**Kick-off: automatic case-loading port**

Our warehouse customers run tall mobile robots that carry six totes each. The robots lose too much time waiting at the picking stations. We need an automatic case-loading port: an unloading tower and a loading tower of six tiers each, joined by a conveyor that takes the totes past a picker. Plan for 100 stations a year.

**It must fit**
- Totes of 600 x 400 mm, 120 to 330 mm high, up to 30 kg.
- The robot's six passive, solid-floored trays, 450 mm apart, with floors from 745 to 2,995 mm up. Each tray leaves a tote 10 mm of play at each side.
- A docked robot holds its totes lengthwise, 85 to 685 mm in front of the tower's face, behind two masts that stand 600 mm apart. It stops within 10 mm.
- The robot's tail (940 mm wide) and its fork (up to 605 mm high) run as much as 690 mm in under the lowest tier.
- Docking lanes 8,950 mm apart.
- A 400 V three-phase, 16 A supply at each tower.

**Targets**
- All six totes exchanged within 5 s of docking.
- 500 totes an hour, without pause through two shifts.
- Picker's conveyor surface 650 to 850 mm up.
- Clear height 4.4 m; at most 3.8 m from the docking side to the picker's aisle.
- Station mass up to 3,000 kg.
- Heated hall, 5 to 35 °C.

**Safety.** Pickers and service staff walk round the station. Only the docking side is fenced, by the site. Work to EN 619, IEC 60204-1, ISO 13855 and ISO 13857, with safety functions to PL d.

**Means.** We are a mid-sized maker of handling equipment, with machining, sheet-metal, welding, coating and assembly shops. Outside suppliers cover castings, forgings, mouldings, extrusions, springs, electronics and drive components.

# The design

**What the robot leaves us to work with**

Six full totes weigh 180 kg. At a friction of 0.35 on the trays they drag with 0.35 x 180 x 9.81 = 620 N. At 500 totes an hour, a batch of six has 43 s. Tiers 450 mm apart and totes 330 mm high leave 120 mm for each deck and its clearance.

**Design decisions**

1. **Exchange six at once, then lift one by one.** A lift serving the trays directly would travel 2 x 450 x (1+2+3+4+5) = 13.5 m a batch. Even at 1.5 m/s that takes 9 s without its ramps, and the robot may wait only 5 s. So each tower has six fixed decks facing the trays and a lift behind them.

2. **Drag the totes.** Solid tray floors rule out forks from below. Wire fingers on arms reach between the masts. The unloader's fingers pull a tote by its far end, and the loader's push its near end.

3. **One rack and one reach drive a tower.** Six separate slides would need six drives beside the lanes. Instead, two uprights carry all twelve arms through a 760 mm stroke. It takes the unloader's fingers 726 mm out, past a tote's far end at 695 at most.
   - A 2.39 N m servo through 15:1, at 93% and a 50.9 mm pulley radius, gives 650 N rated and 1,820 N peak.
   - The load asks 620 N steadily. It asks 1,120 N at 2 m/s², with a rack of about 70 kg.
   - The six finger axes average 2,000 mm above the floor, so the drive shaft stands at that height and equal totes hardly tilt the rack.

4. **Fingers sized for a snag.** One stuck tote can take the whole peak, 910 N a finger.
   - At the tip, 117 mm from the hub, that puts 107 N m on two 8 mm legs (100 mm³): 1,060 MPa. Hardened 42CrMo4 at 44 HRC yields at about 1,250.
   - The upright sees 910 N x 1.19 m / 7,500 mm³ = 145 MPa in bending, against 235 for S235.
   - Each finger has a 1.2 N m gear motor. It only swings the wire; the spindle's bronze bushes take the pull.
   - The swing is 105 degrees, so that the finger dips behind a 120 mm tote.

5. **Thin decks.** Rail, roller and bearer take 100 of the 120 mm, which leaves 20 mm over the tallest tote. Where the reach's cross shaft passes over the third tier, 12 mm are left. Height below the rollers is scarce, so one roller in each deck holds its own motor, gear and brake, and ribbed belts link the others. Its 3.3 N m gives 132 N at the tote. The lane is 430 mm wide and flares to 470. A tote 20 mm off centre (10 docking, 10 tray play) has its edge at 220 mm, inside the mouth's 235.

6. **A belt lift.** A 25 mm screw spanning 2.7 m between simple bearings would whirl at roughly 410 rev/min. With a 25 mm lead that is 0.17 m/s, or about 80 s a batch. Two 30 mm toothed belts run at 1.5 m/s instead. The servo gives 4.9 x 10 x 0.93 / 0.0509 = 900 N. Carriage and tote, about 65 kg, ask 640 N steadily and 970 N at 5 m/s². Two 80 J shock absorbers stop each end of travel.

7. **A frame the robot can drive into.** The base beams stand 1,300 mm apart and the cross beams lie 620 mm up. Above them are two welded side frames of 60 x 60 x 3 tube, tied at the top. The frame carries the working loads, so the covers can be 1.5 mm sheet at 11.8 kg/m².

8. **Keep hands away from the belts.** The belts run 88 mm behind the doors' faces. An unlocked door would need 1,600 mm/s x 0.2 s = 320 mm, so all six tall doors of a tower have guard locks. The rear tote opening has a muted light curtain 660 mm from the lift, where ISO 13855 asks 2,000 x 0.2 + 8 x 16 = 528. The 0.2 s is assumed, and the real stopping time must be measured before release. A filler bar closes the nip behind the outfeed's last roller. Threads in the 2.5 mm rails would hold its M5 screws by three turns and take only 1.5 N m, so the screws go into rivet nuts, which take normal torque. The nuts reach 7.5 mm in, where the roller leaves 3 mm, so they sit 31 mm from its axis, outside its 25 mm radius.

9. **A conveyor that never turns a tote.** Its 620 mm rollers take the tote crosswise. Six 1,350 mm sections and two corner sections span the lane spacing. The surface is at 735 mm. At the corners, belts rise 18 mm to 745, level with the towers' decks.

10. **Drives on the inner flanks.** The gear units stand outside the frame, in a housing that faces the other tower, above the electrical cabinet.

**Making 100 a year**

- Frame: S235 tube, sawn, drilled and welded. Its walls are too thin to tap, so they take rivet nuts.
- Lift rail beds: flat bar, ground and tapped after the frame is welded and straightened. The reach beds lie in a closed bay, so they are ground loose and shimmed.
- Covers, deck rails and arms: laser-cut and folded sheet, powder coated. Hands meet the covers' long cut edges, so these are broken by 0.3 mm with a flap wheel while the blank is flat. The housing cap's edges and the ends of the corner covers follow when their welds are dressed, which the model leaves off.
- Corner caps: the one moulded part, at 800 a year.
- Finger noses and hubs: milled aluminium. Drive shafts and idler axles: C45.

**Bought:** servos with gearboxes, profile rails, belts, motor rollers, finger motors, transfers, sensors, guard locks and all cabinet units.

**Leads:** a hanging energy chain feeds the lift and a lying one the rack, both on a 100 mm radius. Finger leads run inside the uprights.

**Assembly and service**

1. Weld the base, level it and anchor it.
2. Fit each side frame with rails, idlers, buffers and its half of the rack.
3. Bolt on one frame, add carriage and cross shafts, then the second frame and the top ties.
4. Fit gear units and belts, then tie the rack halves together.
5. Bolt in the tier bearers and slide in the bench-built decks.
6. Fit cabinet and leads, then covers and doors.
7. Push in the conveyor sections and teach the docking position.

Decks and fingers are reached through the doors, and the lift pit through a screwed cover. The gear units need the upper housing lifted off, which is the price of a closed flank.

**Check against the brief**

| Target | Verdict |
|---|---|
| Exchange in 5 s | Met by calculation: 2 x 1.26 + 0.29 = 2.8 s |
| 500 totes/h | To be tested; estimate about 600 |
| Two shifts without pause | To be tested; steady loads are below rated force, the reach by only 5% |
| Totes 120 to 330 mm, 30 kg | Sizes met, with 12 mm over the tallest at the tightest place; grip on the lowest to be tested, as the finger bears on its top 37 mm only |
| Tray heights, 10 mm docking error | Heights met: roller tops at 745 to 2,995. Docking error open: the arms clear a tote 20 mm off centre by only 4 mm, so their weld tolerance must be worked out; for loading, see the weak spots |
| Room for tail and fork | Met: 1,080 mm wide; 10 mm over the fork at the lowest screw heads, so levelling matters |
| Lanes 8,950 mm apart | Met: 8,950 between the towers' middles |
| Conveyor 650 to 850 mm | Met: 735 |
| Height 4.4 m | Met: 3.93 |
| Depth 3.8 m | Met: 3.41, code reader included |
| Mass 3,000 kg | Estimate 2,400; guards and door frames may bring it near 2,700. To be weighed |
| 400 V, 16 A | Met: about 8 A a tower |
| 5 to 35 °C | To be tested; the panes float on 3 mm foam tape, and a fan cools the cabinet |
| Standards, PL d | Designed for; to be validated |

**Weak spots**

- A snag at the very finger tip puts 118 N m on the 12 mm spindle: 700 MPa against a yield of 750. This needs a test. The sum leaves out the hub pin's 4 mm cross hole and, in a snag at full speed, the rack's 40 J. The hole must be added for the spindle, and the 40 J for spindle and finger; if either yields, it must be thickened, or the reach's peak force and speed cut.
- The docks have no guide rails, so alignment rests on the robot. At the loader, a tote 15 mm off in its lane and a robot 10 mm off the other way put the tote's edge at 225 mm, against 210 in a plain tray. The model flares the tray's mouth to 235, which the brief doesn't give. The buyer has yet to confirm it; without it, the loader needs guides that line each tote up with the tray itself, as a tote centred in its lane would still touch the wall of a tray 10 mm off.

design.py (build123d, millimetres) builds the pieces and their assembly, and ends with product, the parts list, where each made piece names the folder of its shop programs. Part 1 of 5:

FILE: design.py
"""Automatic case-loading port: an unloading and a loading tower of six tiers, joined by a roller conveyor."""

from collections import defaultdict
from math import cos, degrees, pi, radians, sin, sqrt, tan

from build123d import *


X, Y, Z = Vector(1, 0, 0), Vector(0, 1, 0), Vector(0, 0, 1)
SIDES = (1, -1)
HAND = {1: "left", -1: "right"}
ON = (Align.CENTER, Align.CENTER, Align.MIN)
UNDER = (Align.CENTER, Align.CENTER, Align.MAX)
CLEAR = {3: 3.4, 4: 4.5, 5: 5.5, 6: 6.6, 8: 9, 10: 11}
RIVET_NUTS = {4: (6, 3, 9), 5: (7, 3.5, 10), 6: (9, 3, 12), 8: (11, 6, 15)}  # hole; depths at which the thread begins and ends
ACCESS = 11  # passes the head of an M6 screw
PILOT, PASSAGE = 3.3, 4.6  # holes for 4.2 tapping screws

# Station. In a tower x runs back from the docking face and y from the middle of the lane.
TOWER_PITCH = 8950
LENGTH, HALF, HEIGHT = 2660, 450, 3930
TIERS, TIER_PITCH, FIRST_TIER = 6, 450, 720
TIER_Z = [FIRST_TIER + k * TIER_PITCH for k in range(TIERS)]  # roller axes
LIFT_X, OUTFEED_X = 1620, 2320
TOTE = (600, 400, 270)

# Skin
SKIN, FOLD = 1.5, 4.5  # thickness, and inside radius of the long folds
EDGE_BREAK, LONG_EDGE = 0.3, 100  # long free cut edges of the sheet covers are broken; edges in a weld seam stay square
ROOT_GAP, LAND, CAP_WALL = 0.5, (90, 180), 2  # of the welded mitres and the moulded caps
SKIRT_HALF, HEM_Z, WAIST_Z, FLARE = 720, 70, 960, 40
KNEE_Z = WAIST_Z - (SKIRT_HALF - HALF) / tan(radians(FLARE))
CORNER, CORNER_R, JAMB, RETURN = 180, 80, 25, 12
OPENING, RECESS = HALF - CORNER, SKIRT_HALF - CORNER
APRON_Z, ARCH_Z, ARCH_HALF = 690, 470, 330
EXIT_Z, HEADER_Z, READER_Z, BAND_Z, CAP_Z, TRIM_Z, EAVE_Z = 1130, 3345, 3385, 3610, 3700, 3765, 3830
LAMP_Z = (BAND_Z + CAP_Z) / 2
SLEEVE = 8.5  # takes the screw's force past the acrylic
ROOF_SLOPE, ROOF_LAP = 55, 40
ROOF_INSET = (HEIGHT - EAVE_Z) / tan(radians(ROOF_SLOPE))
ROOF_SCREW = 95  # in from the walls
TRIM_SCREWS, BROW_SCREWS = (-1080, -360, 360, 1080), (-200, 200)
CAP_SCREWS = [(ROOF_SCREW, 155), (155, ROOF_SCREW)]
JAMB_SCREW, HEADER_SCREWS, TAIL_SCREWS = 15, (3370, 3570), (130, 500)
BACK_SCREWS = (1180, 2400, HEADER_SCREWS[1])
APRON_SCREWS, BULKHEAD_SCREWS, DOCK_EYE = (-200, 200), (240, 570), (300, 250)
DOCK_SENSOR, DOCK_NUT = (18, 52), (24, 4)  # thread, and length ahead of the lock nut; the nuts' flats and height
STRAP, STRAP_W, STRAP_TAIL, STRAP_LIP, STRAP_Z, LEG_STRAP_Z = 3, 40, 18, 28, (1300, 2300, 3470), 400
SKIRT_STRAPS, SKIRT_PULLS, SKIRT_PULL_Z = (240, 1045, 1840, 2195, 2420), (1300, 2150), 560
SKIRT_PULL = (80, 19)  # a slot of 20 at most stops the hand at the knuckles (ISO 13857)
HOUSING_HALF, HOUSING_Y, HOUSING_BEVEL, HOUSING_SEAM, HOUSING_TAB = 515, 790, 80, 1590, 32
HOUSING_X = (LIFT_X - HOUSING_HALF, LIFT_X + HOUSING_HALF)
HOUSING_SCREWS = (HOUSING_X[0] - HOUSING_TAB, HOUSING_X[1] + HOUSING_TAB)
SEAM_STRIP, SEAM_Y, SEAM_SCREW, HOUSING_STRAP_X, SLING = (150, 60, 3), 625, (60, 16), 1990, (250, 620)
PIT, PIT_LAP, PIT_X, PIT_Z = (970, 380), 24, sum(SKIRT_PULLS) / 2, 405  # the way into the lift's pit, behind the skirt's two pulls
PIT_SCREWS = [(k * (PIT[0] / 2 - 2 * PIT_LAP), s * (PIT[1] + PIT_LAP) / 2) for k in (-1, 0, 1) for s in SIDES]
WALL_Y, WALL_BACK, INLET_SCREW, INLET_FLANGE = 668, 50, 30, 4
WALL_UNITS = {"Stop button": (1450, 22), "Main isolator": (1250, 22), "Mains inlet": (850, 50)}  # height and hole; the doors swing over the inlet and its plug
SKIRTS = {  # from, to, screws
    "Long skirt": (CORNER, LENGTH - CORNER, (240, 820, 1840, 2420)),
    "Front skirt": (CORNER, HOUSING_X[0], (240, 1045)),
    "Rear skirt": (HOUSING_X[1], LENGTH - CORNER, (2195, 2420)),
}

# Doors
MULLION_X, MULLION = (735, 1880), (50, 25, 2)
DOOR_GAP, DOOR_DEPTH, STILE, PANE = 2, 20, 66, 4
PANE_LAP, PANE_BED = 19, 3  # 15 K moves a tall pane's ends by 1.2, two fifths of its bed
DOOR_TUBE, ACTUATOR, ACTUATOR_RISE, ACTUATOR_SCREW = (20, 20, 2), (40, 20, 10), 22, 12
DOOR_H, DOOR_Z = TRIM_Z - WAIST_Z - 2, (TRIM_Z + WAIST_Z) / 2
HATCH_W, HATCH_H, HATCH_Z = 640, 1200, 810
HINGES, HATCH_HINGES, HINGE_RISE, HINGE_LEAF, HINGE_SEAT, HINGE_SCREW = (-1220, 0, 1220), (-450, 450), 9, 7, 3.8, (14, 15)
PULL, PULL_THREAD, PULL_IN = (18, 120, 40, 12), 14, 36  # a bridge handle: width, between its screws, height, thickness of its grip
TUBE_IN, CATCH_SCREWS, CATCH_H, HEAD_SINK = HINGE_SCREW[0], (-12, 12), 15, 10
# Guard locks, just under the pulls. A lock's x runs outward from the middle of the side frame, and its y past the door's free edge
LOCK_Z, LOCK, LOCK_BACK, LOCK_FOOT, LOCK_SCREW, LOCK_SOCKET = 1450, (40, 110), -8, 6, -14, 60
LOCK_BOLT, LOCK_BOLT_X, LOCK_STROKE, LOCK_MOUTH, TONGUE = (6, 10, 50), 11, 18, (28, 10), (16, 4, 9)  # bolt: diameter, tip, head; tongue: width, thickness, eye
LOCK_SHELF, LOCK_POST = 6, (40, 40, 3)
DOORS = {  # width, height, hinges, height of the pull
    "Front": (MULLION_X[0] - MULLION[0] / 2 - CORNER, DOOR_H, HINGES, -780),
    "Middle": (MULLION_X[1] - MULLION_X[0] - MULLION[0], DOOR_H, HINGES, -780),
    "Rear": (LENGTH - CORNER - MULLION_X[1] - MULLION[0] / 2, DOOR_H, HINGES, -780),
    "Narrow": (LENGTH - CORNER - HOUSING_X[1], DOOR_H, HINGES, -780),
    "Cabinet": (HATCH_W, HATCH_H, HATCH_HINGES, 200),
}
MULLION_HINGE = MULLION_X[0] + MULLION[0] / 2
PLAIN_DOORS = [("Front", CORNER, 1), ("Middle", MULLION_HINGE, 1), ("Rear", LENGTH - CORNER, -1)]  # hinge line, way to the free edge
HOUSING_DOORS = [("Front", CORNER, 1), ("Narrow", MULLION_HINGE, 1), ("Narrow", LENGTH - CORNER, -1)]
SWING = {CORNER: 189, MULLION_HINGE: 167, LENGTH - CORNER: 189, LIFT_X + HATCH_W / 2: 187}  # by hinge line: each door folds back on the cover or the pull beside it
STUD, DOOR_STUD, SILL_STUD, DOOR_STUD_Z, HATCH_STUD_Z = 16, 35, 75, 1070, 246  # earth studs: length; from the hinge line; heights
STUD_FLANGE = (20, 4)  # the bare face on which the ring lug bears
CATCH_X = sorted({x + way * (DOORS[kind][0] - TUBE_IN) for kind, x, way in PLAIN_DOORS + HOUSING_DOORS})

# Base and frame
POST, POST_WALL, PLATE = 60, 3, 10
FRAME_Y = 395
FRAME_IN, FRAME_OUT = FRAME_Y - POST / 2, FRAME_Y + POST / 2
HOUSING_EDGE = FRAME_OUT + 8
FRONT_X, MIDDLE_X = 120, 1230
REAR_X = LENGTH - FRONT_X
CROSS_X = (FRONT_X, MIDDLE_X, 2 * OUTFEED_X - REAR_X, REAR_X)
FOOT_X, FOOT_Y, FOOT_PLATE = (90, 1200, 2320, 2570), 650, 20
ANCHOR_LUGS = {20: (100, 40, 8, 14), 12: (60, 30, 5, 11)}  # by the foot's thread: from stud to anchor, width, thickness, hole
BASE, BASE_X, BASE_Z = (50, 100, 4), 50, 90
BASE_TOP = BASE_Z + BASE[1]
LEG, CROSS_Z, CROSS_WALL = (60, 40, 3), 620, 4
CROSS_TOP, CROSS_HALF = CROSS_Z + POST, FOOT_Y + LEG[1] / 2
POST_Z, POST_TOP, POST_FOOT, POST_BOLT, GUIDE_Z = CROSS_TOP + PLATE, 3720, 130, 48, 640
BEAM_Z, SILL_Z = 3550, WAIST_Z + POST / 2
BEAM_TOP = BEAM_Z + POST / 2
BAYS = {"Front sill": (FRONT_X, MIDDLE_X), "Middle sill": (MIDDLE_X, LIFT_X), "Rear sill": (LIFT_X, REAR_X)}
TIE, TIE_X, TIE_SCREW, STAY_SCREW = (60, 40, 3), (400, 1330, 2330), 15, 70
BEARER, BEARER_HOLE, BEARER_DROP = (40, 35, 3), 25, 22

# Roller decks. Each has its origin on the roller axes, in the middle of the lane.
ROLLER_D, HEAD_D, HEAD_L, HEXAGON, AXLE_D, ROLLER_PLAY = 50, 43, 32, 11, 14, 3
RIB_BELT, RIB_BELT_IN = (7, 2), (9, 23)  # width and thickness; places in from the roller's end
RAIL_SHEET, RAIL_FLANGE, RAIL_SCREW = 2.5, 29, 16
LANE, LANE_FLARE, EYE_Z = 215, 20, 37
SENSOR_L, EYE_TAIL = 35, 8  # M12 barrels; how far a tower's eye stands out toward the rack
BOARD, BOARD_HOLE, STANDOFF, PLUG_ROW = (104, 68, 1.6), 44, 10, 27
PLUGS = {use: [(x, -PLUG_ROW), (x, PLUG_ROW)] for use, x in (("bus", 2), ("motor", 34), ("eye", -38))} | {"pop-up": [(-22, PLUG_ROW)]}
PLUG_H = 12
DECKS = {  # rollers: count, pitch, length; rails: half length, drop, rise; places of screws; which rollers drive
    "Tier": dict(count=10, pitch=125, roller=520, half=610, drop=40, rise=55, screws=(-522.5, 597.5), board=500, eyes=(-500, 375), motors=(9,)),
    "Deck": dict(count=6, pitch=125, roller=520, half=335, drop=40, rise=55, screws=(-220, 220), board=0, eyes=(-250, 250), motors=(3,)),
    "Line": dict(count=12, pitch=112.5, roller=620, half=674, drop=70, rise=55, screws=(-530, 530), board=0, eyes=(-225, 450), motors=(4, 7)),
    "Corner": dict(count=6, pitch=112.5, roller=620, half=336.5, drop=70, rise=55, screws=(-270, 270), board=0, eyes=(-112.5,), motors=(4,)),
}
TIER_X = 637.5
AXLE_NUT, AXLE_COLLAR, AXLE_STUB = (12, 18, 6), (20, 2), 11  # a motor roller's cable end is clamped to the rail's web
NIP_GUARD, NIP_PEG = (40, 36, 26), (30, 10)  # height, width and radius round the heads; its slot in the rail
FILLER, FILLER_GAP, FILLER_RISE = (8, 30), 1.5, 4  # a bar that closes the nip behind the outfeed's last roller (EN 619)
FILLER_CHEEK, FILLER_SCREWS = 3, [(13, -28), (13, 28)]  # places from that roller's axis; the rivet nuts' bodies pass outside its end
DUCT, DUCT_LAP, DUCT_SCREW_Y, DUCT_SCREWS = 66, 8, 20, {"Line": (-600, 0, 600), "Corner": (-200, 200)}

# Light curtain across the rear opening and upright beams along the three gaps that totes cross
CURTAIN_X, CURTAIN, CURTAIN_Z, CURTAIN_SCREWS, BEAM_HOLE = 2615, 30, (742, 1188), (725, 1205), 13
MUTING_X, MUTING_LEAD_Y, PANEL_HOLE = (2445, 2682), 300, 16  # a pair of muting sensors on each side of the curtain; where the outer pair's leads come in
GAP_X, GAP_Y, EYE_TAB, EYE_HEAD, EYE_SLIDE, GAP_THREAD = (40, 1272, 1970), 60, (30, 6), (34, 56), 3, 25
SWIVEL, SWIVEL_BALL, SWIVEL_NECK, SWIVEL_SCREW, SWIVEL_SLIT = (28, 50, 14), 22, (15, 17), 19, 1  # each sender and receiver tilts 7 degrees and slides 3, each way
GAP_TAIL = SWIVEL_NECK[1] + SENSOR_L - GAP_THREAD
EYE_TABS = {"Eye tab": 66, "Eye stay": 135, "Eye arm": 384}  # from the eye to the far end
SENDER_Z = (CROSS_TOP, CROSS_Z - EYE_TAB[1], CROSS_Z - EYE_TAB[1])

# Belt drives of reach and lift: HTD 8M, 30 wide
TEETH, TOOTH_PITCH, BELT_W, BELT_T, BELT_Y = 40, 8, 30, 2.5, 347
PITCH_R, PULLEY_R, PULLEY_W, RIM_R, HUB_L = TEETH * TOOTH_PITCH / (2 * pi), 50.25, 34, 55, 12
SHAFT_D, SHAFT_ENDS, KEY, KEY_DEPTH, GEAR_Y = 25, (-420, 560), (36, 8, 7), 4, 492
LEAD_IN = 0.5
KEY_Y = (-BELT_Y - HUB_L / 2, BELT_Y + HUB_L / 2, GEAR_Y)
KEY_TOP = SHAFT_D / 2 - KEY_DEPTH + KEY[2]
BEARING_PLATE = 12
BEARING_BOLT, BEARING_FLANGE, INSERT_SCREW = 49.5, 16, 31.5  # UCFL205
# A gear unit rides on its shaft alone. Its torque arm bears on a rubber bush, with 1.5 kN at the lift's peak; the sleeve has 2 of play round its screw.
TORQUE_ARM, TORQUE_WAY, TORQUE_EYE = 85, {"Reach": Z, "Lift": X}, (50, 6)  # length; way from the shaft; the eye's diameter and the arm's thickness
TORQUE_BUSH, TORQUE_SLEEVE, WASHER_M12 = (40, 24, 20), (24, 16, 26), (24, 13, 2.5)
GEAR_CASE, GEAR_COLLAR, GEAR_SCREW = 110, 68, 62
SERVOS = {  # flange, pilot, bolt circle, screw, length, gear ratio
    "Reach": (80, 70, 90, 6, 165, 15),
    "Lift": (110, 95, 130, 8, 215, 10),
}
MOTOR_DROP, MOTOR_SHAFT, MOTOR_FLANGE = 125, 19, 10
CLAMP, CLAMP_SCREW, CLAMP_ROOT = (100, 60, 10), (22, 22), 12
CLAMP_ROOM, BACK_PLAY = 2, 0.5  # in a cheek's notch: at each end of the loose clamp, and over its welded back
IDLER_BEARING = (20, 42, 12)  # 6004
IDLER_BACK, IDLER_OUT, ABUTMENT, TENSION_Y, TENSION_SCREW, LUG = 30, FRAME_OUT - 8, 78, 380, 100, (57, 50)
IDLER_GUSSET, GUSSET_DROP, GUSSET_SNIPE = (46, 36, 8), 24, 6  # along the plate, across the post and thick; under the axle; its corner clears the plate's weld
GUIDE, BLOCK, BLOCK_H, BLOCK_SCREW, GUIDE_SEAT = (23, 22), (84, 48), 36, 17.5, 13  # size 25 profile rail
RAIL_GRID, BLOCK_THREAD, RAIL_BED, SHIM = 60, 9, (25, 9.5), 1.5  # each block's shim is picked from 0.5 to 2.5 at assembly
# At full speed the loaded lift and its rotor bring 100 J, the rack 40 J, to two shock absorbers of 80 J; all that moves clears their stroke.
BUFFER, BUFFER_STROKE, BUFFER_CAP, BUFFER_TAIL = (20, 63), 15, (16, 8), 33
STOP_TAB, STOP_HOLE, LIFT_STOP_X, LIFT_STOP_Y = (46, 46, 12), 20, -80, 337
STRIKER, STRIKER_BACK = (60, 25, 75), 75  # along the travel, across it and long
SWITCH_TAB, SWITCH_GAP = (78, 30, 6), 4  # the switch reads the striker's flank as it passes
SWITCH_THREAD = STOP_TAB[1] + SWITCH_TAB[2] - STOP_HOLE - STRIKER[1] / 2 - SWITCH_GAP
CHAIN_D, CHAIN_R, CHAIN_END, CHAIN_SCREW, CHAIN_LEAD = 24, 100, (50, 26), 15, 17  # between its end links an energy chain is drawn as one round cable
CHAIN_TAB, CHAIN_ARM, TROUGH = 6, 5, (600, 40, 22, 2)
LIFT_CHAIN = Vector(LIFT_X + 98, BELT_Y, 1025)  # the backs of the moving end links
RACK_CHAIN = Vector(1020, FRAME_OUT - TROUGH[1] / 2, 3464)
CHAIN_SPAN = 2 * CHAIN_R + CHAIN_D
CHAIN_SPARE = 22  # the straight run that is left at each end of the travel, for the overrun and the shock absorber's stroke

# Rack
STROKE, OVERRUN, RACK_X, RACK_Y, RACK_Z, UPRIGHT = 760, 5, 969, 311, (625, 3572), (60, 30, 3)
RACK_IN, RACK_OUT, RACK_BACK = RACK_Y - UPRIGHT[1] / 2, RACK_Y + UPRIGHT[1] / 2, RACK_X + UPRIGHT[0] / 2
RACK_TIE, RACK_TIE_Z, RACK_TIE_SCREW, LEAD_Z, PAD_SCREW = (30, 40, 3), (650, 3420), 8, 3474, 14
JUNCTION, JUNCTION_SCREW = (45, 150, 95), 55
REACH_X, REACH_Z, REACH_RAIL_Y, SADDLE, GUSSET = 1162, 2000, 388, 12, (145, 8)
BED_SHIM, BED_SINK = (30, 32, 1), 14  # each shim under the reach rail's bed is picked from 0.3 to 2 against a straightedge
BED_RISE = BED_SHIM[2] + RAIL_BED[1]
SHAFT_RISE = BED_RISE + BLOCK_H + SADDLE + CLAMP[2] + BELT_T + PULLEY_R
REACH_BEAM_TOP = REACH_Z - SHAFT_RISE
REACH_IDLER_X = FRONT_X + POST / 2 + IDLER_BACK
REACH_RAIL_X, REACH_RAIL = 155, 1000
REACH_RAIL_HOLES = range(20, REACH_RAIL, RAIL_GRID)
BED_SCREWS = [x + RAIL_GRID / 2 for x in (*REACH_RAIL_HOLES[:-1:2], REACH_RAIL_HOLES[-2])]
REACH_BLOCKS, REACH_CLAMP = (13, 99), 82
NOSE, NOSE_POCKET, NOSE_SCREWS, NOSE_THREAD, NOSE_GRIP, NOSE_SINK = (45, 30, 60), 16, (20, 52), (11.5, 14), 30, 6.5
NOSE_SHIM, NOSE_LEAD = 1, 1  # the nose slides into its arm with this much play; a shim picked from 0.5 to 1.5 then fills it
ARM_RISE, ARM_Y, ARM, ARM_ROOT = 155, 224, (38, NOSE[0] + NOSE_SHIM + 4, 2), (60, 50, 3)
LEAD_HOLE, LEAD_HOLES = 22, (*[z + ARM_RISE for z in TIER_Z], LEAD_Z)
FINGER_Y, FINGER_L, FINGER_WIRE, FINGER_LEG, HUB = 244, 130, 8, 12, (40, 25, 15)
FINGER_SWING = 105  # a finger lies level for a tall tote, and dips past level for one only 120 high
FINGER_MOTOR, FINGER_SHAFT, FINGER_PILOT, FINGER_SCREW, TANG = (32, 95), 8, (19, 2), 9.2, (6, 9)
SPINDLE, COLLAR, BUSH, BUSH_FLANGE, END_PLAY, HUB_PIN = 12, 18, (15, 12), 1.5, 0.25, 4
LEG_HOLE, LEG_SLOT = FINGER_WIRE + 0.1, FINGER_WIRE + 1.5  # one leg of a finger stands in a hole, the other in a slot that takes the scatter of the bend
HUB_AHEAD = BUSH_FLANGE + END_PLAY + HUB[2] / 2
ARMS = {"unloader": ("Pull arm", 30), "loader": ("Push arm", 681)}  # x of the fingers at home: they pull a tote by its far end, or push its near end

# Lift
LIFT_TRAVEL, OVERTRAVEL = (TIERS - 1) * TIER_PITCH, 20
LIFT_SHAFT_Z, LIFT_IDLER_Z = BEAM_TOP + 106, GUIDE_Z - PLATE - ABUTMENT
LIFT_RAIL_Z, LIFT_RAIL = 780, 2680
LIFT_RAIL_HOLES = range(20, LIFT_RAIL, RAIL_GRID)
SHAFTS = {"Reach": (REACH_X, REACH_Z), "Lift": (LIFT_X, LIFT_SHAFT_Z)}
LIFT_BLOCKS, LIFT_CLAMP_Z, LIFT_STRIKER_Z = (870, 1110), 1120, (SILL_Z + BEAM_Z - LIFT_TRAVEL) / 2
CHEEK, CHEEK_Z, CHEEK_OUT, BAR = 6, (632, 1195), FRAME_IN - RAIL_BED[1] - BLOCK_H - SHIM, (40, 40, 3)
LIFT_CHAIN_FIXED, RACK_CHAIN_FIXED = LIFT_CHAIN + (CHAIN_SPAN, 0, LIFT_TRAVEL / 2), RACK_CHAIN - (STROKE / 2, 0, CHAIN_SPAN)

# Cabinet. Places are across from its middle and up from the floor.
CABINET_HALF, CABINET_Z, CABINET_DEPTH, CABINET_SHEET = 330, (260, 1420), 330, 2
CABINET_LIP, LID_IN, LID_SCREW, LID_SCREW_Z, CABINET_PLUG = 35, 14, 24, (320, 840, 1360), 44
LID_SCREWS = [*[(s * (CABINET_HALF - LID_SCREW), z) for z in LID_SCREW_Z for s in SIDES], (0, CABINET_Z[0] + LID_SCREW), (0, CABINET_Z[1] - LID_SCREW)]
CABINET_SCREWS = [(-200, SILL_Z), (200, SILL_Z), (0, 790), (0, 1380)]
ENTRY, ENTRY_OUT, ENTRY_PITCH, ENTRY_WAYS, FAN_AT, FAN_SCREW = (508, 50), 255, 17, 28, (200, 110), 52.5
CABINET_CATCH = HOUSING_Y - HALF + FRAME_Y - FRAME_OUT
CABINET_STUD, BASE_STUDS, HOUSING_STUD_Y, HOUSING_STUD_Z, FRAME_STUD_Z = (270, 790), (2040, 1780), 620, (950, 1680), 750
DIN_Z, DIN_LENGTH, DIN_SCREW = (690, 890), 585, 284
PANEL_UNITS = {  # width, height, depth, places
    "Lift drive": (85, 170, 180, [(-250, 1200)]),
    "Reach drive": (55, 170, 170, [(-140, 1200)]),
    "Braking resistor": (40, 200, 60, [(220, 1200)]),
    "Mains filter": (60, 170, 85, [(120, 1200)]),
    "Brake chopper": (50, 130, 80, [(-65, 1200)]),
}
DIN_UNITS = {
    "Controller": (130, 100, 75, [(-200, DIN_Z[1])]),
    "Safety controller": (45, 100, 120, [(-103, DIN_Z[1])]),
    "Network switch": (45, 100, 80, [(-45, DIN_Z[1])]),
    "Bus gateway": (54, 100, 90, [(18, DIN_Z[1])]),
    "Terminal row": (200, 60, 48, [(160, DIN_Z[1])]),
    "Roller supply": (110, 125, 150, [(-222, DIN_Z[0]), (-102, DIN_Z[0])]),
    "Logic supply": (63, 125, 114, [(-5, DIN_Z[0])]),
    "Finger supply": (65, 125, 127, [(69, DIN_Z[0])]),
    "Contactor": (45, 80, 90, [(134, DIN_Z[0]), (189, DIN_Z[0])]),
    "Breaker": (54, 85, 75, [(249, DIN_Z[0])]),
}

# Conveyor
CONVEYOR_X, CONVEYOR_Z, SECTIONS, SECTION = 3015, 710, 6, 1350
LINE_START = (TOWER_PITCH - SECTIONS * SECTION) / 2
CORNER_Y = LINE_START - SECTION / 4
STAND_HALF = DECKS["Line"]["roller"] / 2 + ROLLER_PLAY + RAIL_SCREW
STAND_TOP, STAND_FOOT, STAND_PLATE, BRACE_Z = CONVEYOR_Z - DECKS["Line"]["drop"], 60, 12, 160
BLADES, WHEEL_R, WHEEL_X, WHEEL_Z, POP_UP, TRANSFER_SCREW = (-225, 0), 65, 205, 20, 18, 100
MONITOR_AT, MONITOR_Z, MONITOR, MONITOR_POSTS, VESA = 150, 1420, (470, 300, 40), (-60, 60), 100
TOUCH_AT, TOUCH_Z, TOUCH = 370, 1320, (190, 150, 40)
DESK_POST, DESK_FOOT, DESK_SCREW, DESK_PLATE = (25, 25, 2), (210, 34, 6), 92, 3
END_STOP, END_SHEET, END_SCREWS = CORNER_Y + TOTE[1] / 2, 3, [(323, -40), (323, -5)]  # it squares a tote on the loader's lane

# Partner robot and totes
MAST_X, MAST, MAST_Y, MAST_TOP, DOCKING = -1300, (170, 60), 330, 3980, 1190
TRAY_X, LINE_TOTE_Y = -1575, 1000


# ---------------------------------------------------------------- Features

def on(point, way=Z, along=None):
    """The place at point whose z axis is way and whose x axis is along."""
    return Location(Plane(point, x_dir=along, z_dir=way))


def grid(a, b):
    return [(i * a, j * b) for i in SIDES for j in SIDES]


def both(values):
    return sorted({s * v for v in values for s in SIDES})


def symmetric(half):
    """An outline from its right half."""
    return [*half, *[(-u, v) for u, v in reversed(half)]]


def plate(plane, outline, t, radius=0, mode=Mode.ADD):
    with BuildSketch(plane) as shape:
        Polygon(*outline, align=None)
        if radius:
            fillet(shape.vertices(), radius)
    extrude(shape.sketch, amount=t, dir=plane.z_dir, mode=mode)


def rectangle(u0, v0, u1, v1):
    return [(u0, v0), (u1, v0), (u1, v1), (u0, v1)]


def centred(w, h):
    return rectangle(-w / 2, -h / 2, w / 2, h / 2)


def block(x, y, z, radius=0, mode=Mode.ADD):
    """A block between the pairs x, y and z, with its upright edges rounded."""
    plate(Plane.XY.offset(min(z)), rectangle(min(x), min(y), max(x), max(y)), max(z) - min(z), radius, mode)


def rounds(points, way, d, length, mode=Mode.ADD):
    if points:
        with Locations(*[on(p, way) for p in points]):
            Cylinder(d / 2, length, align=ON, mode=mode)


def holes(points, way, d, depth):
    rounds(points, way, d, depth, Mode.SUBTRACT)


def slots(plane, points, length, width, depth, turn=0):
    with BuildSketch(plane) as shape:
        with Locations(*points):
            SlotOverall(length, width, rotation=turn)
    extrude(shape.sketch, amount=depth, mode=Mode.SUBTRACT)


def turned(profile):
    """A body of revolution about z from (radius, z) points."""
    with BuildSketch(Plane.XZ) as shape:
        Polygon(*profile, align=None)
    revolve(shape.sketch, Axis.Z)


def hexagons(plane, points, across, depth, mode=Mode.ADD):
    with BuildSketch(plane) as shape:
        with Locations(*points):
            RegularPolygon(across / 2, 6, major_radius=False)
    extrude(shape.sketch, amount=depth, mode=mode)


def tube(plane, size, length):
    w, h, wall = size
    with BuildSketch(plane) as shape:
        RectangleRounded(w, h, 2 * wall)
        RectangleRounded(w - 2 * wall, h - 2 * wall, wall, mode=Mode.SUBTRACT)
    extrude(shape.sketch, amount=length)


def folded(plane, path, t, length, radius=None):
    """Sheet of one section. The metal lies left of path; a third number is that bend's own inside radius."""
    face = [Vector(*p[:2]) for p in path]
    left = [Z.cross((b - a).normalized()) for a, b in zip(face, face[1:])]
    back = [p + (a + b) * (t / (1 + a.dot(b))) for p, a, b in zip(face, [left[0], *left], [*left, left[-1]])]
    with BuildSketch(plane) as shape:
        Polygon(*face, *reversed(back), align=None)
        for k in range(1, len(path) - 1):
            r = path[k][2] if len(path[k]) > 2 else radius or t
            outer, inner = (face[k], back[k]) if left[k - 1].cross(left[k]).Z > 0 else (back[k], face[k])
            fillet(shape.vertices().sort_by_distance(inner)[0], r)
            fillet(shape.vertices().sort_by_distance(outer)[0], r + t)
    extrude(shape.sketch, amount=length, dir=plane.z_dir)


def flange(plane, a, b, angle, t, reach, flare=(0, 0), r=None):
    """Folds a flange on to the left of the edge a-b of a plate on plane, toward its normal if angle is positive."""
    a, b = plane.from_local_coords(a), plane.from_local_coords(b)
    width, way = (b - a).length, (b - a).normalized()
    axis = Axis(a + plane.z_dir * (t + (r or t) if angle > 0 else -(r or t)), way if angle > 0 else -way)
    root = Face(Wire.make_polygon([a, b, b + plane.z_dir * t, a + plane.z_dir * t]))
    revolve(root, axis, abs(angle))
    turn = Axis((0, 0, 0), axis.direction)
    after = Plane(axis.position + (a - axis.position).rotate(turn, abs(angle)), x_dir=way, z_dir=plane.z_dir.rotate(turn, abs(angle)))
    plate(after, [(0, 0), (width, 0), (width + flare[1], reach), (-flare[0], reach)], t)


def break_edges(part, t=SKIN, least=LONG_EDGE, below=HEIGHT + 1):
    """Where a hand meets a sheet, its long cut edges are broken on both sides, with a flap wheel while the blank is flat.

    The limits least, of length, and below, of height, leave out the edges that lie in a weld seam.
    """
    rims = part.faces().filter_by(GeomType.PLANE).filter_by(lambda face: 2 * face.area < t * face.outer_wire().length)
    chamfer(rims.edges().filter_by(lambda edge: edge.length > least and edge.center().Z < below), EDGE_BREAK)


def mirrored(part, plane):
    with BuildPart() as other:
        add(part)
        mirror(about=plane, mode=Mode.REPLACE)
    return other.part


def plain_tube(size, length):
    with BuildPart() as part:
        tube(Plane.XY, size, length)
        holes([(size[0] / 2, 0, length / 2)], -X, 4, size[2])  # vent for welding
    return part.part


def flat_plate(size, *drilled, radius=3, broken=False):
    """A rectangular plate on z = 0; drilled is pairs of a diameter and its places."""
    with BuildPart() as part:
        plate(Plane.XY, centred(*size[:2]), size[2], radius)
        if broken:
            break_edges(part, size[2])
        for d, points in drilled:
            holes([(*p, 0) for p in points], Z, d, size[2])
    return part.part


# ---------------------------------------------------------------- Skin

CORNER_SECTION = [(CORNER, -RETURN), (CORNER, 0), (0, 0, CORNER_R - SKIN), (0, -CORNER), (JAMB, -CORNER)]
INNER_KNEE = KNEE_Z - CORNER * tan(radians(FLARE / 2))
WING_Z = WAIST_Z - CORNER * tan(radians(FLARE / 2)) - 6
WING = [(OPENING + 4, WING_Z), (OPENING, WING_Z), (OPENING, APRON_Z)]  # closes an end between its opening and the shoulder


def mitre(z, lean, keep):
    """A welded mitre; the pieces meet on a land of their flat front, which sets the root gap."""
    seam = Plane((0, 0, z), x_dir=X, z_dir=(0, lean * sin(radians(FLARE / 2)), cos(radians(FLARE / 2))))
    split(bisect_by=seam, keep=keep)
    for start, end in ((-2 * CORNER, -LAND[1]), (-LAND[0], CORNER)):
        plate(seam.offset(-ROOT_GAP / 2), rectangle(-CORNER, start, 2 * CORNER, end), ROOT_GAP, mode=Mode.SUBTRACT)


def hinge_heights(hinges, middle=0):
    return [middle + z + s * HINGE_SCREW[1] for z in hinges for s in SIDES]


def make_corner_upright_left():
    with BuildPart() as part:
        folded(Plane.XY.offset(-CORNER), CORNER_SECTION, SKIN, BAND_Z - WAIST_Z + CORNER, FOLD)
        mitre(0, -1, Keep.TOP)
        break_edges(part, least=2 * CORNER)
        nut_holes("Corner upright left", SKIN)
        holes([(JAMB_SCREW, -CORNER, z - WAIST_Z) for z in {*HEADER_SCREWS, *BACK_SCREWS}], Y, PILOT, SKIN)
    return part.part


def make_corner_upright_right():
    return mirrored(make_corner_upright_left(), Plane.XZ)


def make_corner_shoulder_left():
    run = (SKIRT_HALF - HALF) / sin(radians(FLARE))
    with BuildPart() as part:
        folded(Plane.XY.offset(-run - CORNER), CORNER_SECTION, SKIN, run + 2 * CORNER, FOLD)
        mitre(0, 1, Keep.BOTTOM)
        mitre(-run, 1, Keep.TOP)
        break_edges(part, least=2 * CORNER)
    return part.part


def make_corner_shoulder_right():
    return mirrored(make_corner_shoulder_left(), Plane.XZ)


def make_corner_leg_left():
    with BuildPart() as part:
        folded(Plane.XY.offset(HEM_Z - KNEE_Z), CORNER_SECTION, SKIN, KNEE_Z, FOLD)
        mitre(0, -1, Keep.BOTTOM)
        break_edges(part, least=2 * CORNER)
        holes([(JAMB_SCREW, -CORNER, z - KNEE_Z) for z in TAIL_SCREWS], Y, PILOT, SKIN)
    return part.part


def make_corner_leg_right():
    return mirrored(make_corner_leg_left(), Plane.XZ)


def make_corner_strap():
    with BuildPart() as part:
        folded(Plane.XZ.offset(-STRAP_W / 2), [(SKIN - FRONT_X, STRAP_LIP), (SKIN - FRONT_X, 0), (STRAP_TAIL, 0)], STRAP, STRAP_W)
        holes([(0, 0, 0)], Z, CLEAR[6], STRAP)
    return part.part


def base_strap(skin_y):
    reach = skin_y - SKIN - FOOT_Y
    with BuildPart() as part:
        folded(Plane.XZ.offset(-STRAP_W / 2), [(-STRAP_TAIL, 0), (reach, 0), (reach, STRAP_LIP)], STRAP, STRAP_W)
        holes([(0, 0, 0)], Z, CLEAR[6], STRAP)
    return part.part


def make_skirt_strap():
    return base_strap(SKIRT_HALF)


def make_housing_strap():
    return base_strap(HOUSING_Y)


def crown(wall, top, mode, bottom=CAP_Z):
    """The tower's top corner, wall under its surface: an upright round and a cone, blended like the trims' folds."""
    with BuildPart(mode=Mode.PRIVATE) as solid:
        block((wall, 4 * CORNER), (wall, 4 * CORNER), (bottom - CAP_Z, EAVE_Z - CAP_Z), CORNER_R - wall)
        extrude(solid.faces().sort_by(Axis.Z)[-1], amount=top - EAVE_Z, taper=90 - ROOF_SLOPE)
        _, at_eave, at_top = solid.edges().filter_by(Plane.XY).group_by(Axis.Z)
        fillet([*at_eave, *at_top], FOLD + SKIN - wall)
    add(solid.part, mode=mode)


def cap_shell():
    crown(0, HEIGHT, Mode.ADD)
    crown(CAP_WALL, HEIGHT - SKIN, Mode.SUBTRACT)
    block((-1, CORNER), (-1, CORNER), (-1, HEIGHT), mode=Mode.INTERSECT)


def make_corner_cap():
    with BuildPart() as part:
        cap_shell()
        holes([(*p, HEIGHT - CAP_Z) for p in CAP_SCREWS], -Z, PASSAGE, SKIN)
    return part.part


def eave(bottom, length, screws):
    with BuildPart() as part:
        path = [(-RETURN, bottom - HEIGHT), (0, bottom - HEIGHT), (0, EAVE_Z - HEIGHT), (-ROOF_INSET, 0), (-ROOF_INSET - ROOF_LAP, 0)]
        folded(Plane.YZ.offset(-length / 2), path, SKIN, length, FOLD)
        break_edges(part)
        holes([(x, -ROOF_SCREW, 0) for x in screws], -Z, PASSAGE, SKIN)
    return part.part


def make_top_trim():
    return eave(TRIM_Z, LENGTH - 2 * CORNER - 1, TRIM_SCREWS)


def make_brow():
    return eave(CAP_Z, 2 * OPENING - 1, BROW_SCREWS)


ROOF_HOLES = [
    *[(x, s * (HALF - ROOF_SCREW)) for x in TRIM_SCREWS for s in SIDES],
    *[(s * (LENGTH / 2 - ROOF_SCREW), y) for y in BROW_SCREWS for s in SIDES],
    *[p for a, b in CAP_SCREWS for p in grid(LENGTH / 2 - a, HALF - b)],
]
STAY_HOLES = [(x - LENGTH / 2, s * STAY_SCREW) for x in TIE_X for s in SIDES]


def make_roof():
    return flat_plate((LENGTH - 2 * CORNER_R, 2 * (HALF - CORNER_R), SKIN), (PILOT, ROOF_HOLES), (PASSAGE, STAY_HOLES), broken=True)


def make_roof_stay():
    high = HEIGHT - 2 * SKIN - BEAM_TOP - TIE[1]
    with BuildPart() as part:
        folded(Plane.XZ.offset(-100), [(-18, 0), (25, 0), (25, high), (-18, high)], 2, 200)
        holes([(0, s * STAY_SCREW / 2, 0) for s in SIDES], Z, CLEAR[6], 2)
        holes([(0, s * STAY_SCREW / 2, high) for s in SIDES], -Z, 14, 2)  # for the driver
        holes([(0, s * STAY_SCREW, high) for s in SIDES], -Z, PILOT, 2)
    return part.part


def make_light_diffuser():
    with BuildPart() as part:
        folded(Plane.XY, [(CORNER, HALF), (0, HALF, CORNER_R - 3), (0, -HALF, CORNER_R - 3), (CORNER, -HALF)], 3, CAP_Z - BAND_Z - 1)
        for s in SIDES:
            holes([(FRONT_X, s * HALF, LAMP_Z - BAND_Z - 0.5)], -s * Y, SLEEVE + 0.6, 3)
    return part.part


def make_diffuser_spacer():
    with BuildPart() as part:
        Cylinder(6, HALF - 3 - FRAME_OUT, align=ON)
        Hole(3.5)
    return part.part


def end_panel(bottom, screws):
    """A panel between the corner covers, flanged at its sides and its lower edge."""
    w, low, high = OPENING - SKIN - FOLD, bottom - BAND_Z + SKIN + FOLD, 0
    plate(Plane.YZ, rectangle(-w, low, w, high), SKIN)
    for a, b in (((w, high), (w, low + 2)), ((w - 2, low), (2 - w, low)), ((-w, low + 2), (-w, high))):
        flange(Plane.YZ, a, b, 90, SKIN, JAMB - SKIN - FOLD, r=FOLD)
    for s in SIDES:
        holes([(JAMB_SCREW, s * OPENING, z - BAND_Z) for z in screws], -s * Y, PASSAGE, SKIN)


def make_header():
    with BuildPart() as part:
        end_panel(HEADER_Z, HEADER_SCREWS)
        break_edges(part)
        holes([(0, 0, READER_Z - BAND_Z)], X, 12.5, SKIN)
    return part.part


def make_back_panel():
    with BuildPart() as part:
        end_panel(EXIT_Z, BACK_SCREWS)
        break_edges(part)
    return part.part


def make_apron():
    edge = CROSS_Z + SKIN
    with BuildPart() as part:
        plate(Plane.YZ, symmetric([(ARCH_HALF, edge), (RECESS - 1, ARCH_Z), (RECESS - 1, INNER_KNEE), *WING]), SKIN)
        flange(Plane.YZ, (ARCH_HALF - 10, edge), (10 - ARCH_HALF, edge), 90, SKIN, FRONT_X + 20)
        break_edges(part)
        holes([(FRONT_X, y, CROSS_Z) for y in APRON_SCREWS], -Z, CLEAR[6], SKIN)
    return part.part


def make_tail_panel():
    w, top = RECESS - 2 * SKIN, INNER_KNEE - 10
    with BuildPart() as part:
        plate(Plane.YZ, symmetric([(w, HEM_Z), (w, INNER_KNEE + 2), *WING]), SKIN)
        for a, b in (((w, top), (w, HEM_Z)), ((-w, HEM_Z), (-w, top))):
            flange(Plane.YZ, a, b, 90, SKIN, JAMB - 2 * SKIN)
        for s in SIDES:
            holes([(JAMB_SCREW, s * RECESS, z) for z in TAIL_SCREWS], -s * Y, PASSAGE, SKIN)
        plate(Plane.YZ, rectangle(-OPENING - 4, APRON_Z, OPENING + 4, FIRST_TIER + 65), SKIN, mode=Mode.SUBTRACT)  # passes the filler's cheeks
        break_edges(part)
        holes([(0, s * MUTING_LEAD_Y, FIRST_TIER + EYE_Z) for s in SIDES], X, PANEL_HOLE, SKIN)
    return part.part


def make_bulkhead():
    inner = FOOT_Y - BASE[0] / 2 - 5
    with BuildPart() as part:
        plate(Plane.YZ, symmetric([(inner, BASE_Z), (inner, BASE_TOP + 10), (CROSS_HALF, BASE_TOP + 10), (CROSS_HALF, CROSS_Z - 8)]), SKIN, 3)
        break_edges(part)
        holes([(0, s * FOOT_Y, z) for s in SIDES for z in BULKHEAD_SCREWS], X, CLEAR[6], SKIN)
        holes([(0, s * DOCK_EYE[0], DOCK_EYE[1]) for s in SIDES], X, DOCK_SENSOR[0] + 0.5, SKIN)
    return part.part


def skirt(name):
    """A flared skirt, about its own middle; its top flange is notched round the posts."""
    start, end, screws = SKIRTS[name]
    middle = (start + end) / 2
    path = [(SKIRT_HALF - 20, HEM_Z), (SKIRT_HALF, HEM_Z), (SKIRT_HALF, KNEE_Z), (HALF, WAIST_Z), (FRAME_Y - 20, WAIST_Z)]
    folded(Plane.YZ.offset(start - middle + 1), path, SKIN, end - start - 2, FOLD)
    holes([(x - middle, FRAME_Y, WAIST_Z) for x in screws], -Z, CLEAR[6], SKIN)
    for x in (MIDDLE_X, LIFT_X):
        if start < x < end:
            block((x - middle - 38, x - middle + 38), (FRAME_IN, FRAME_OUT + 3), (WAIST_Z - 5, WAIST_Z + 5), 3, Mode.SUBTRACT)


def make_long_skirt_left():
    with BuildPart() as part:
        skirt("Long skirt")
        plate(Plane((PIT_X - LENGTH / 2, SKIRT_HALF, PIT_Z), x_dir=X, z_dir=-Y), centred(*PIT), SKIN, 10, Mode.SUBTRACT)
        break_edges(part)
        nut_holes("Long skirt left", SKIN)
    return part.part


def make_long_skirt_right():
    return mirrored(make_long_skirt_left(), Plane.XZ)


def make_pit_cover():
    with BuildPart() as part:
        plate(Plane.XY, centred(PIT[0] + 2 * PIT_LAP, PIT[1] + 2 * PIT_LAP), SKIN, 6)
        break_edges(part)
        slots(Plane.XY, [(x - PIT_X, SKIRT_PULL_Z - PIT_Z) for x in SKIRT_PULLS], *SKIRT_PULL, SKIN)
        chamfer(part.edges(Select.LAST).filter_by(Plane.XY), EDGE_BREAK)
        holes([(*p, 0) for p in PIT_SCREWS], Z, CLEAR[5], SKIN)
    return part.part


def make_front_skirt():
    with BuildPart() as part:
        skirt("Front skirt")
        break_edges(part)
    return part.part


def make_rear_skirt():
    with BuildPart() as part:
        skirt("Rear skirt")
        break_edges(part)
    return part.part


def housing_shell(bottom, top, beam, below, above):
    """A length of the side housing, with a tab on each side at the height beam; below and above are its inner edge."""
    half = [(HOUSING_HALF + HOUSING_TAB + 15, FRAME_OUT), (HOUSING_HALF - SKIN, FRAME_OUT)]
    inside = SKIN * tan(radians(22.5))
    half += [(HOUSING_HALF - SKIN, HOUSING_Y - HOUSING_BEVEL - inside), (HOUSING_HALF - HOUSING_BEVEL - inside, HOUSING_Y - SKIN)]
    folded(Plane.XY.offset(bottom), symmetric(half)[::-1], SKIN, top - bottom, FOLD)
    across, edge = Plane.YZ.offset(-LENGTH / 2), HOUSING_EDGE
    plate(across, [(FRAME_Y, bottom), *below, (edge, beam - 22), (FRAME_Y, beam - 22)], LENGTH, mode=Mode.SUBTRACT)
    plate(across, [(FRAME_Y, beam + 22), (edge, beam + 22), *above, (FRAME_Y, top)], LENGTH, mode=Mode.SUBTRACT)
    holes([(x - LIFT_X, FRAME_OUT, beam) for x in HOUSING_SCREWS], Y, CLEAR[6], SKIN)


def make_lower_housing_left():
    with BuildPart() as part:
        along_skirt = [(SKIRT_HALF - 15, HEM_Z), (SKIRT_HALF - 15, KNEE_Z), (HALF - 5, WAIST_Z), (HOUSING_EDGE, WAIST_Z)]
        housing_shell(HEM_Z, HOUSING_SEAM, SILL_Z, along_skirt, [(HOUSING_EDGE, HOUSING_SEAM)])
        front = Plane((0, HOUSING_Y, HATCH_Z), x_dir=X, z_dir=-Y)
        plate(front, centred(HATCH_W, HATCH_H), SKIN, 2, Mode.SUBTRACT)
        break_edges(part)
        nut_holes("Lower housing left", SKIN)
        for z, d in WALL_UNITS.values():
            holes([(HOUSING_HALF, WALL_Y, z)], -X, d + 0.4, SKIN)
            if d == 22:  # key notch to IEC 60947-5-1
                block((HOUSING_HALF - SKIN, HOUSING_HALF), (WALL_Y - 1.7, WALL_Y + 1.7), (z, z + 13.2), mode=Mode.SUBTRACT)
            else:
                holes([(HOUSING_HALF, WALL_Y + u, z + v) for u, v in grid(INLET_SCREW, INLET_SCREW)], -X, PILOT, SKIN)
    return part.part


def make_lower_housing_right():
    return mirrored(make_lower_housing_left(), Plane.XZ)

def make_upper_housing():
    top = EAVE_Z - SKIN * cos(radians(ROOF_SLOPE))
    with BuildPart() as part:
        round_trim = [(HOUSING_EDGE, TRIM_Z - 1), (HALF + 1, TRIM_Z - 1), (HALF + 1, top)]
        housing_shell(HOUSING_SEAM, top, BEAM_Z, [(HOUSING_EDGE, HOUSING_SEAM)], round_trim)
        break_edges(part, below=top - 1)  # the cap is welded on along the top
        for s in SIDES:
            holes([(s * HOUSING_HALF, SEAM_Y + k * SEAM_SCREW[0], HOUSING_SEAM + SEAM_SCREW[1]) for k in SIDES], -s * X, CLEAR[5], SKIN)
    return part.part


def make_seam_strip():
    with BuildPart() as part:
        plate(Plane.XY.offset(-SEAM_STRIP[2]), centred(*SEAM_STRIP[:2]), SEAM_STRIP[2], 5)
        nut_holes("Seam strip", SEAM_STRIP[2])
    return part.part


def make_housing_cap():
    slope, eighth = radians(ROOF_SLOPE), tan(radians(22.5))
    setback = 2 * SKIN * tan(slope / 2)
    inset, reach = ROOF_INSET + setback, (HEIGHT - EAVE_Z) / sin(slope) - setback
    w, y, bevel = HOUSING_HALF - inset, HOUSING_Y - inset, HOUSING_BEVEL - inset * (1 - eighth)
    outline = symmetric([(w, HALF - ROOF_INSET + 2), (w, y - bevel), (w - bevel, y)])[::-1]
    spread = (inset - SKIN * sin(slope)) * eighth
    top = Plane.XY.offset(-SKIN)
    with BuildPart() as part:
        plate(top, outline, SKIN)
        for k, (a, b) in enumerate(zip(outline, outline[1:])):
            relief = (Vector(b) - Vector(a)).normalized() * 0.6
            flare = (1 - ROOF_INSET if k == 0 else spread, 1 - ROOF_INSET if k == 4 else spread)
            flange(top, Vector(a) + relief, Vector(b) - relief, -ROOF_SLOPE, SKIN, reach, flare)
        slots(top, [(s * SLING[0], SLING[1]) for s in SIDES], 40, 16, SKIN)  # for the hooks of a sling
    return part.part


def door(kind):
    """A pan with a window; the hinge line is its y axis and its face lies at z = 0."""
    w, h, _, pull = DOORS[kind]
    edge, face = DOOR_GAP + SKIN + FOLD, Plane.XY.offset(-SKIN)
    outline = rectangle(edge, edge - h / 2, w - edge, h / 2 - edge)[::-1]
    with BuildPart() as part:
        plate(face, outline, SKIN)
        for a, b in zip(outline, [*outline[1:], outline[0]]):
            relief = (Vector(b) - Vector(a)).normalized()
            flange(face, Vector(a) + relief, Vector(b) - relief, -90, SKIN, DOOR_DEPTH - SKIN - FOLD, r=FOLD)
        block((STILE, w - STILE), (STILE - h / 2, h / 2 - STILE), (-SKIN, 0), 10, Mode.SUBTRACT)
        break_edges(part)
        holes([(w - PULL_IN, pull + s * PULL[1] / 2, 0) for s in SIDES], -Z, CLEAR[5], SKIN)
        nut_holes(f"{kind} door left", SKIN)  # each hinge's rivet nuts grip pan and stile together
    return part.part


def pane(kind):
    border = 2 * (STILE - PANE_LAP)
    return flat_plate((DOORS[kind][0] - border, DOORS[kind][1] - border, PANE), radius=10)


def glazing_tape(kind):
    w, h = (size - 2 * STILE for size in DOORS[kind][:2])
    with BuildPart() as part:
        plate(Plane.XY, centred(w + 2 * PANE_LAP, h + 2 * PANE_LAP), PANE_BED, 10)
        plate(Plane.XY, centred(w, h), PANE_BED, mode=Mode.SUBTRACT)
    return part.part


def stile(piece, kind):
    """An upright of the tube frame in a door's pan, drilled for the hinges toward +y and for the tongue or actuator toward -y."""
    (_, d, wall), (_, high, hinges, _) = DOOR_TUBE, DOORS[kind]
    length = high - 2 * (DOOR_GAP + SKIN + FOLD)
    with BuildPart() as part:
        tube(Plane.XY.offset(-length / 2), DOOR_TUBE, length)
        holes([(0, d / 2, z) for z in hinge_heights(hinges)], -Y, RIVET_NUTS[5][0], wall)
        nut_holes(piece, wall)
    return part.part


def make_door_stile():
    return stile("Door stile", "Front")


def make_cabinet_stile():
    return stile("Cabinet stile", "Cabinet")


def transom(kind):
    return plain_tube(DOOR_TUBE, DOORS[kind][0] - 2 * TUBE_IN - DOOR_TUBE[0])


def make_front_transom():
    return transom("Front")


def make_middle_transom():
    return transom("Middle")


def make_rear_transom():
    return transom("Rear")


def make_narrow_transom():
    return transom("Narrow")


def make_cabinet_transom():
    return transom("Cabinet")


def make_front_door_left():
    return door("Front")


def make_front_door_right():
    return mirrored(door("Front"), Plane.YZ)


def make_front_pane():
    return pane("Front")


def make_middle_door_left():
    return door("Middle")


def make_middle_door_right():
    return mirrored(door("Middle"), Plane.YZ)


def make_middle_pane():
    return pane("Middle")


def make_rear_door_left():
    return door("Rear")


def make_rear_door_right():
    return mirrored(door("Rear"), Plane.YZ)


def make_rear_pane():
    return pane("Rear")


def make_narrow_door_left():
    return door("Narrow")


def make_narrow_door_right():
    return mirrored(door("Narrow"), Plane.YZ)


def make_narrow_pane():
    return pane("Narrow")


def make_cabinet_door_left():
    return door("Cabinet")


def make_cabinet_door_right():
    return mirrored(door("Cabinet"), Plane.YZ)


def make_cabinet_pane():
    return pane("Cabinet")


# ---------------------------------------------------------------- Base and frame

SQUARE = (POST, POST, POST_WALL)
BEARER_Z = [z - DECKS["Tier"]["drop"] for z in TIER_Z[1:]]
BEAM_X = FRONT_X + POST / 2


def rail_screw_y(kind):
    return DECKS[kind]["roller"] / 2 + ROLLER_PLAY + RAIL_SCREW


def ears(h):
    return [s * (h / 2 + 9) for s in SIDES]


def cross_seats(offset):
    posts = (8, Z, [(0, y, POST / 2) for y in both((FRAME_Y - POST_BOLT, FRAME_Y + POST_BOLT))])
    return [posts, (6, Z, [(-offset, s * rail_screw_y("Tier"), POST / 2) for s in SIDES])]


def sill_seats(name):
    start, end = BAYS[name][0] + POST / 2, BAYS[name][1] - POST / 2

    def here(xs):
        return [x - start for x in sorted(set(xs)) if start < x < end]

    return [
        (6, -Z, [(x, 0, -POST / 2) for x in here(x for row in SKIRTS.values() for x in row[2])]),
        *[(6, s * Y, [(x, s * POST / 2, 0) for x in here([*HOUSING_SCREWS, *[LIFT_X + x for x, _ in CABINET_SCREWS]])]) for s in SIDES],
    ]


def upright_seats(side):
    ties = (6, X, [(UPRIGHT[0] / 2, 0, z + s * RACK_TIE_SCREW - RACK_Z[0]) for z in RACK_TIE_Z for s in SIDES])
    return [ties, (6, side * Y, [(s * PAD_SCREW, side * UPRIGHT[1] / 2, BEAM_Z - RACK_Z[0]) for s in SIDES])]


def stile_seats(z):
    return [(5, -Y, [(0, -DOOR_TUBE[1] / 2, z + s * ACTUATOR_SCREW) for s in SIDES])]


TONGUE_Z, ACTUATOR_Z = LOCK_Z + ACTUATOR_RISE, CABINET_Z[0] - CABINET_SHEET - ACTUATOR_RISE
PANEL_SCREWS = [(s * DIN_SCREW, z) for z in DIN_Z for s in SIDES] + [(x, z + e) for _, h, _, [(x, z)] in PANEL_UNITS.values() for e in ears(h)]
NUT_SEATS = {  # walls too thin to tap: thread, the way the wall faces, places. A piece that serves either side has the holes of both.
    "Base beam": [(6, Z, [(x - BASE_X, 0, BASE[1] / 2) for x in (*SKIRT_STRAPS, HOUSING_STRAP_X)])],
    "Base leg": [
        (6, -X, [(-LEG[0] / 2, 0, z - BASE_TOP) for z in BULKHEAD_SCREWS]),
        *[(6, s * Y, [(0, s * LEG[1] / 2, LEG_STRAP_Z - BASE_TOP)]) for s in SIDES],
    ],
    "Cross beam": [*cross_seats(POST / 2 - BEARER_HOLE), (6, -Z, [(0, y, -POST / 2) for y in APRON_SCREWS])],
    "Outfeed beam": cross_seats(0),
    "Corner post": [
        (6, -X, [(-POST / 2, 0, z - POST_Z) for z in (*[b - BEARER_DROP for b in BEARER_Z], *CURTAIN_SCREWS, LAMP_Z)]),
        *[(6, s * Y, [(0, s * POST / 2, z - POST_Z) for z in (*STRAP_Z, LAMP_Z)]) for s in SIDES],
    ],
    "Middle post": [(6, X, [(POST / 2, 0, z - BEARER_DROP - POST_Z) for z in BEARER_Z])],
    "Guide post": [(6, Y, [(0, POST / 2, z - GUIDE_Z) for x, z in CABINET_SCREWS if x == 0])],
    **{name: sill_seats(name) for name in BAYS},
    "Reach beam": [(6, s * Z, [(REACH_RAIL_X + x - BEAM_X, REACH_RAIL_Y - FRAME_Y, s * POST / 2) for x in BED_SCREWS]) for s in SIDES],
    "Top beam": [
        (6, Z, [(x + s * TIE_SCREW - BEAM_X, 0, POST / 2) for x in TIE_X for s in SIDES]),
        (5, Z, [(x + u - BEAM_X, 0, POST / 2) for x in CATCH_X for u in CATCH_SCREWS]),
        *[(6, s * Y, [(x - BEAM_X, s * POST / 2, 0) for x in HOUSING_SCREWS]) for s in SIDES],
    ],
    "Top tie": [(6, Z, [(0, s * STAY_SCREW / 2, TIE[1] / 2) for s in SIDES])],
    "Tier bearer": [(6, Z, [(BEARER_HOLE, s * rail_screw_y("Tier"), 0) for s in SIDES])],
    **{f"Rack upright {HAND[s]}": upright_seats(s) for s in SIDES},
    "Rack tie": [(6, -X, [(-RACK_TIE[0] / 2, s * JUNCTION_SCREW, 0) for s in SIDES])],
    "Carriage beam": [(6, Z, [(0, s * rail_screw_y("Deck"), BAR[1] / 2) for s in SIDES])],
    "Stand bar": [(6, Z, [(0, y, BAR[1] / 2) for y in both((STAND_HALF, TRANSFER_SCREW))])],
    **{f"{kind} rail": [(5, Z, [(x, DUCT_SCREW_Y, DECKS[kind]["rise"]) for x in xs])] for kind, xs in DUCT_SCREWS.items()},
    **{f"Long skirt {HAND[s]}": [(5, s * Y, [(PIT_X - LENGTH / 2 + u, s * SKIRT_HALF, PIT_Z + v) for u, v in PIT_SCREWS])] for s in SIDES},
    **{f"Corner upright {HAND[s]}": [(5, s * Y, [(CORNER - HINGE_SCREW[0], 0, z) for z in hinge_heights(HINGES, DOOR_Z - WAIST_Z)])] for s in SIDES},
    **{f"Lower housing {HAND[s]}": [(5, s * Y, [(HATCH_W / 2 + HINGE_SCREW[0], s * HOUSING_Y, z) for z in hinge_heights(HATCH_HINGES, HATCH_Z)])] for s in SIDES},
    **{f"{kind} door {HAND[s]}": [(5, Z, [(s * HINGE_SCREW[0], y, 0) for y in hinge_heights(DOORS[kind][2])])] for kind in DOORS for s in SIDES},
    "Hinge mullion": [(5, Y, [(MULLION[0] / 2 - HINGE_SCREW[0], MULLION[1] / 2, z) for z in hinge_heights(HINGES)])],
    "Door stile": stile_seats(TONGUE_Z - DOOR_Z),
    "Cabinet stile": stile_seats(ACTUATOR_Z - HATCH_Z),
    "Seam strip": [(5, Z, [(s * SEAM_SCREW[0], SEAM_SCREW[1], 0) for s in SIDES])],
    "Cabinet body": [
        (5, Y, [(x, CABINET_SHEET, z - CABINET_Z[0]) for x, z in PANEL_SCREWS]),
        (5, Y, [(s * (CABINET_HALF - LID_SCREW), CABINET_DEPTH, z - CABINET_Z[0]) for z in LID_SCREW_Z for s in SIDES]),
    ],
    "Cabinet end": [
        (4, Z, [(FAN_AT[0] + u, FAN_AT[1] + v, CABINET_SHEET) for u, v in grid(FAN_SCREW, FAN_SCREW)]),
        (5, Z, [(s * (HATCH_W / 2 - TUBE_IN) + u, CABINET_CATCH, CABINET_SHEET) for s in SIDES for u in CATCH_SCREWS]),
        (5, Y, [(0, CABINET_DEPTH, -LID_SCREW)]),
    ],
}


def nut_holes(piece, wall):
    for d, way, points in NUT_SEATS[piece]:
        holes(points, -way, RIVET_NUTS[d][0], wall)


def frame_tube(piece, plane, size, length):
    with BuildPart() as part:
        tube(plane, size, length)
        nut_holes(piece, size[2])
    return part.part


def make_base_beam():
    with BuildPart() as part:
        tube(Plane.YZ, BASE, LENGTH - 2 * BASE_X)
        holes([(x - BASE_X, 0, -BASE[1] / 2) for x in FOOT_X], Z, 22, BASE[2])
        nut_holes("Base beam", BASE[2])
    return part.part


def make_foot_plate():
    return flat_plate((70, BASE[0], FOOT_PLATE), (20, [(0, 0)]))


def make_base_leg():
    return frame_tube("Base leg", Plane.XY, LEG, CROSS_Z - BASE_TOP)


def make_cross_beam(piece="Cross beam"):
    return frame_tube(piece, Plane.XZ.offset(-CROSS_HALF), (POST, POST, CROSS_WALL), 2 * CROSS_HALF)


def make_outfeed_beam():
    return make_cross_beam("Outfeed beam")


def make_post_foot():
    return flat_plate((POST_FOOT, POST, PLATE), (CLEAR[8], [(s * POST_BOLT, 0) for s in SIDES]))


def make_corner_post():
    return frame_tube("Corner post", Plane.XY, SQUARE, POST_TOP - POST_Z)


def make_middle_post():
    return frame_tube("Middle post", Plane.XY, SQUARE, BEAM_Z - POST / 2 - POST_Z)


def make_guide_post():
    with BuildPart() as part:
        tube(Plane.XY, SQUARE, BEAM_Z - POST / 2 - GUIDE_Z)
        holes([(0, -POST / 2, LIFT_RAIL_Z + z - GUIDE_Z) for z in LIFT_RAIL_HOLES], Y, CLEAR[8], POST_WALL)  # the rail bed's tap runs out here
        nut_holes("Guide post", POST_WALL)
    return part.part


def rail_bed(length, places):
    """A guide rail's seat of ground flat bar."""
    block((0, length), (-RAIL_BED[0] / 2, RAIL_BED[0] / 2), (-RAIL_BED[1], 0))
    holes([(x, 0, 0) for x in places], -Z, 6, RAIL_BED[1])


def make_lift_rail_bed():
    """Stitch-welded to the frame's open inner face; it is ground and tapped once the frame is straightened."""
    with BuildPart() as part:
        rail_bed(LIFT_RAIL, LIFT_RAIL_HOLES)
    return part.part
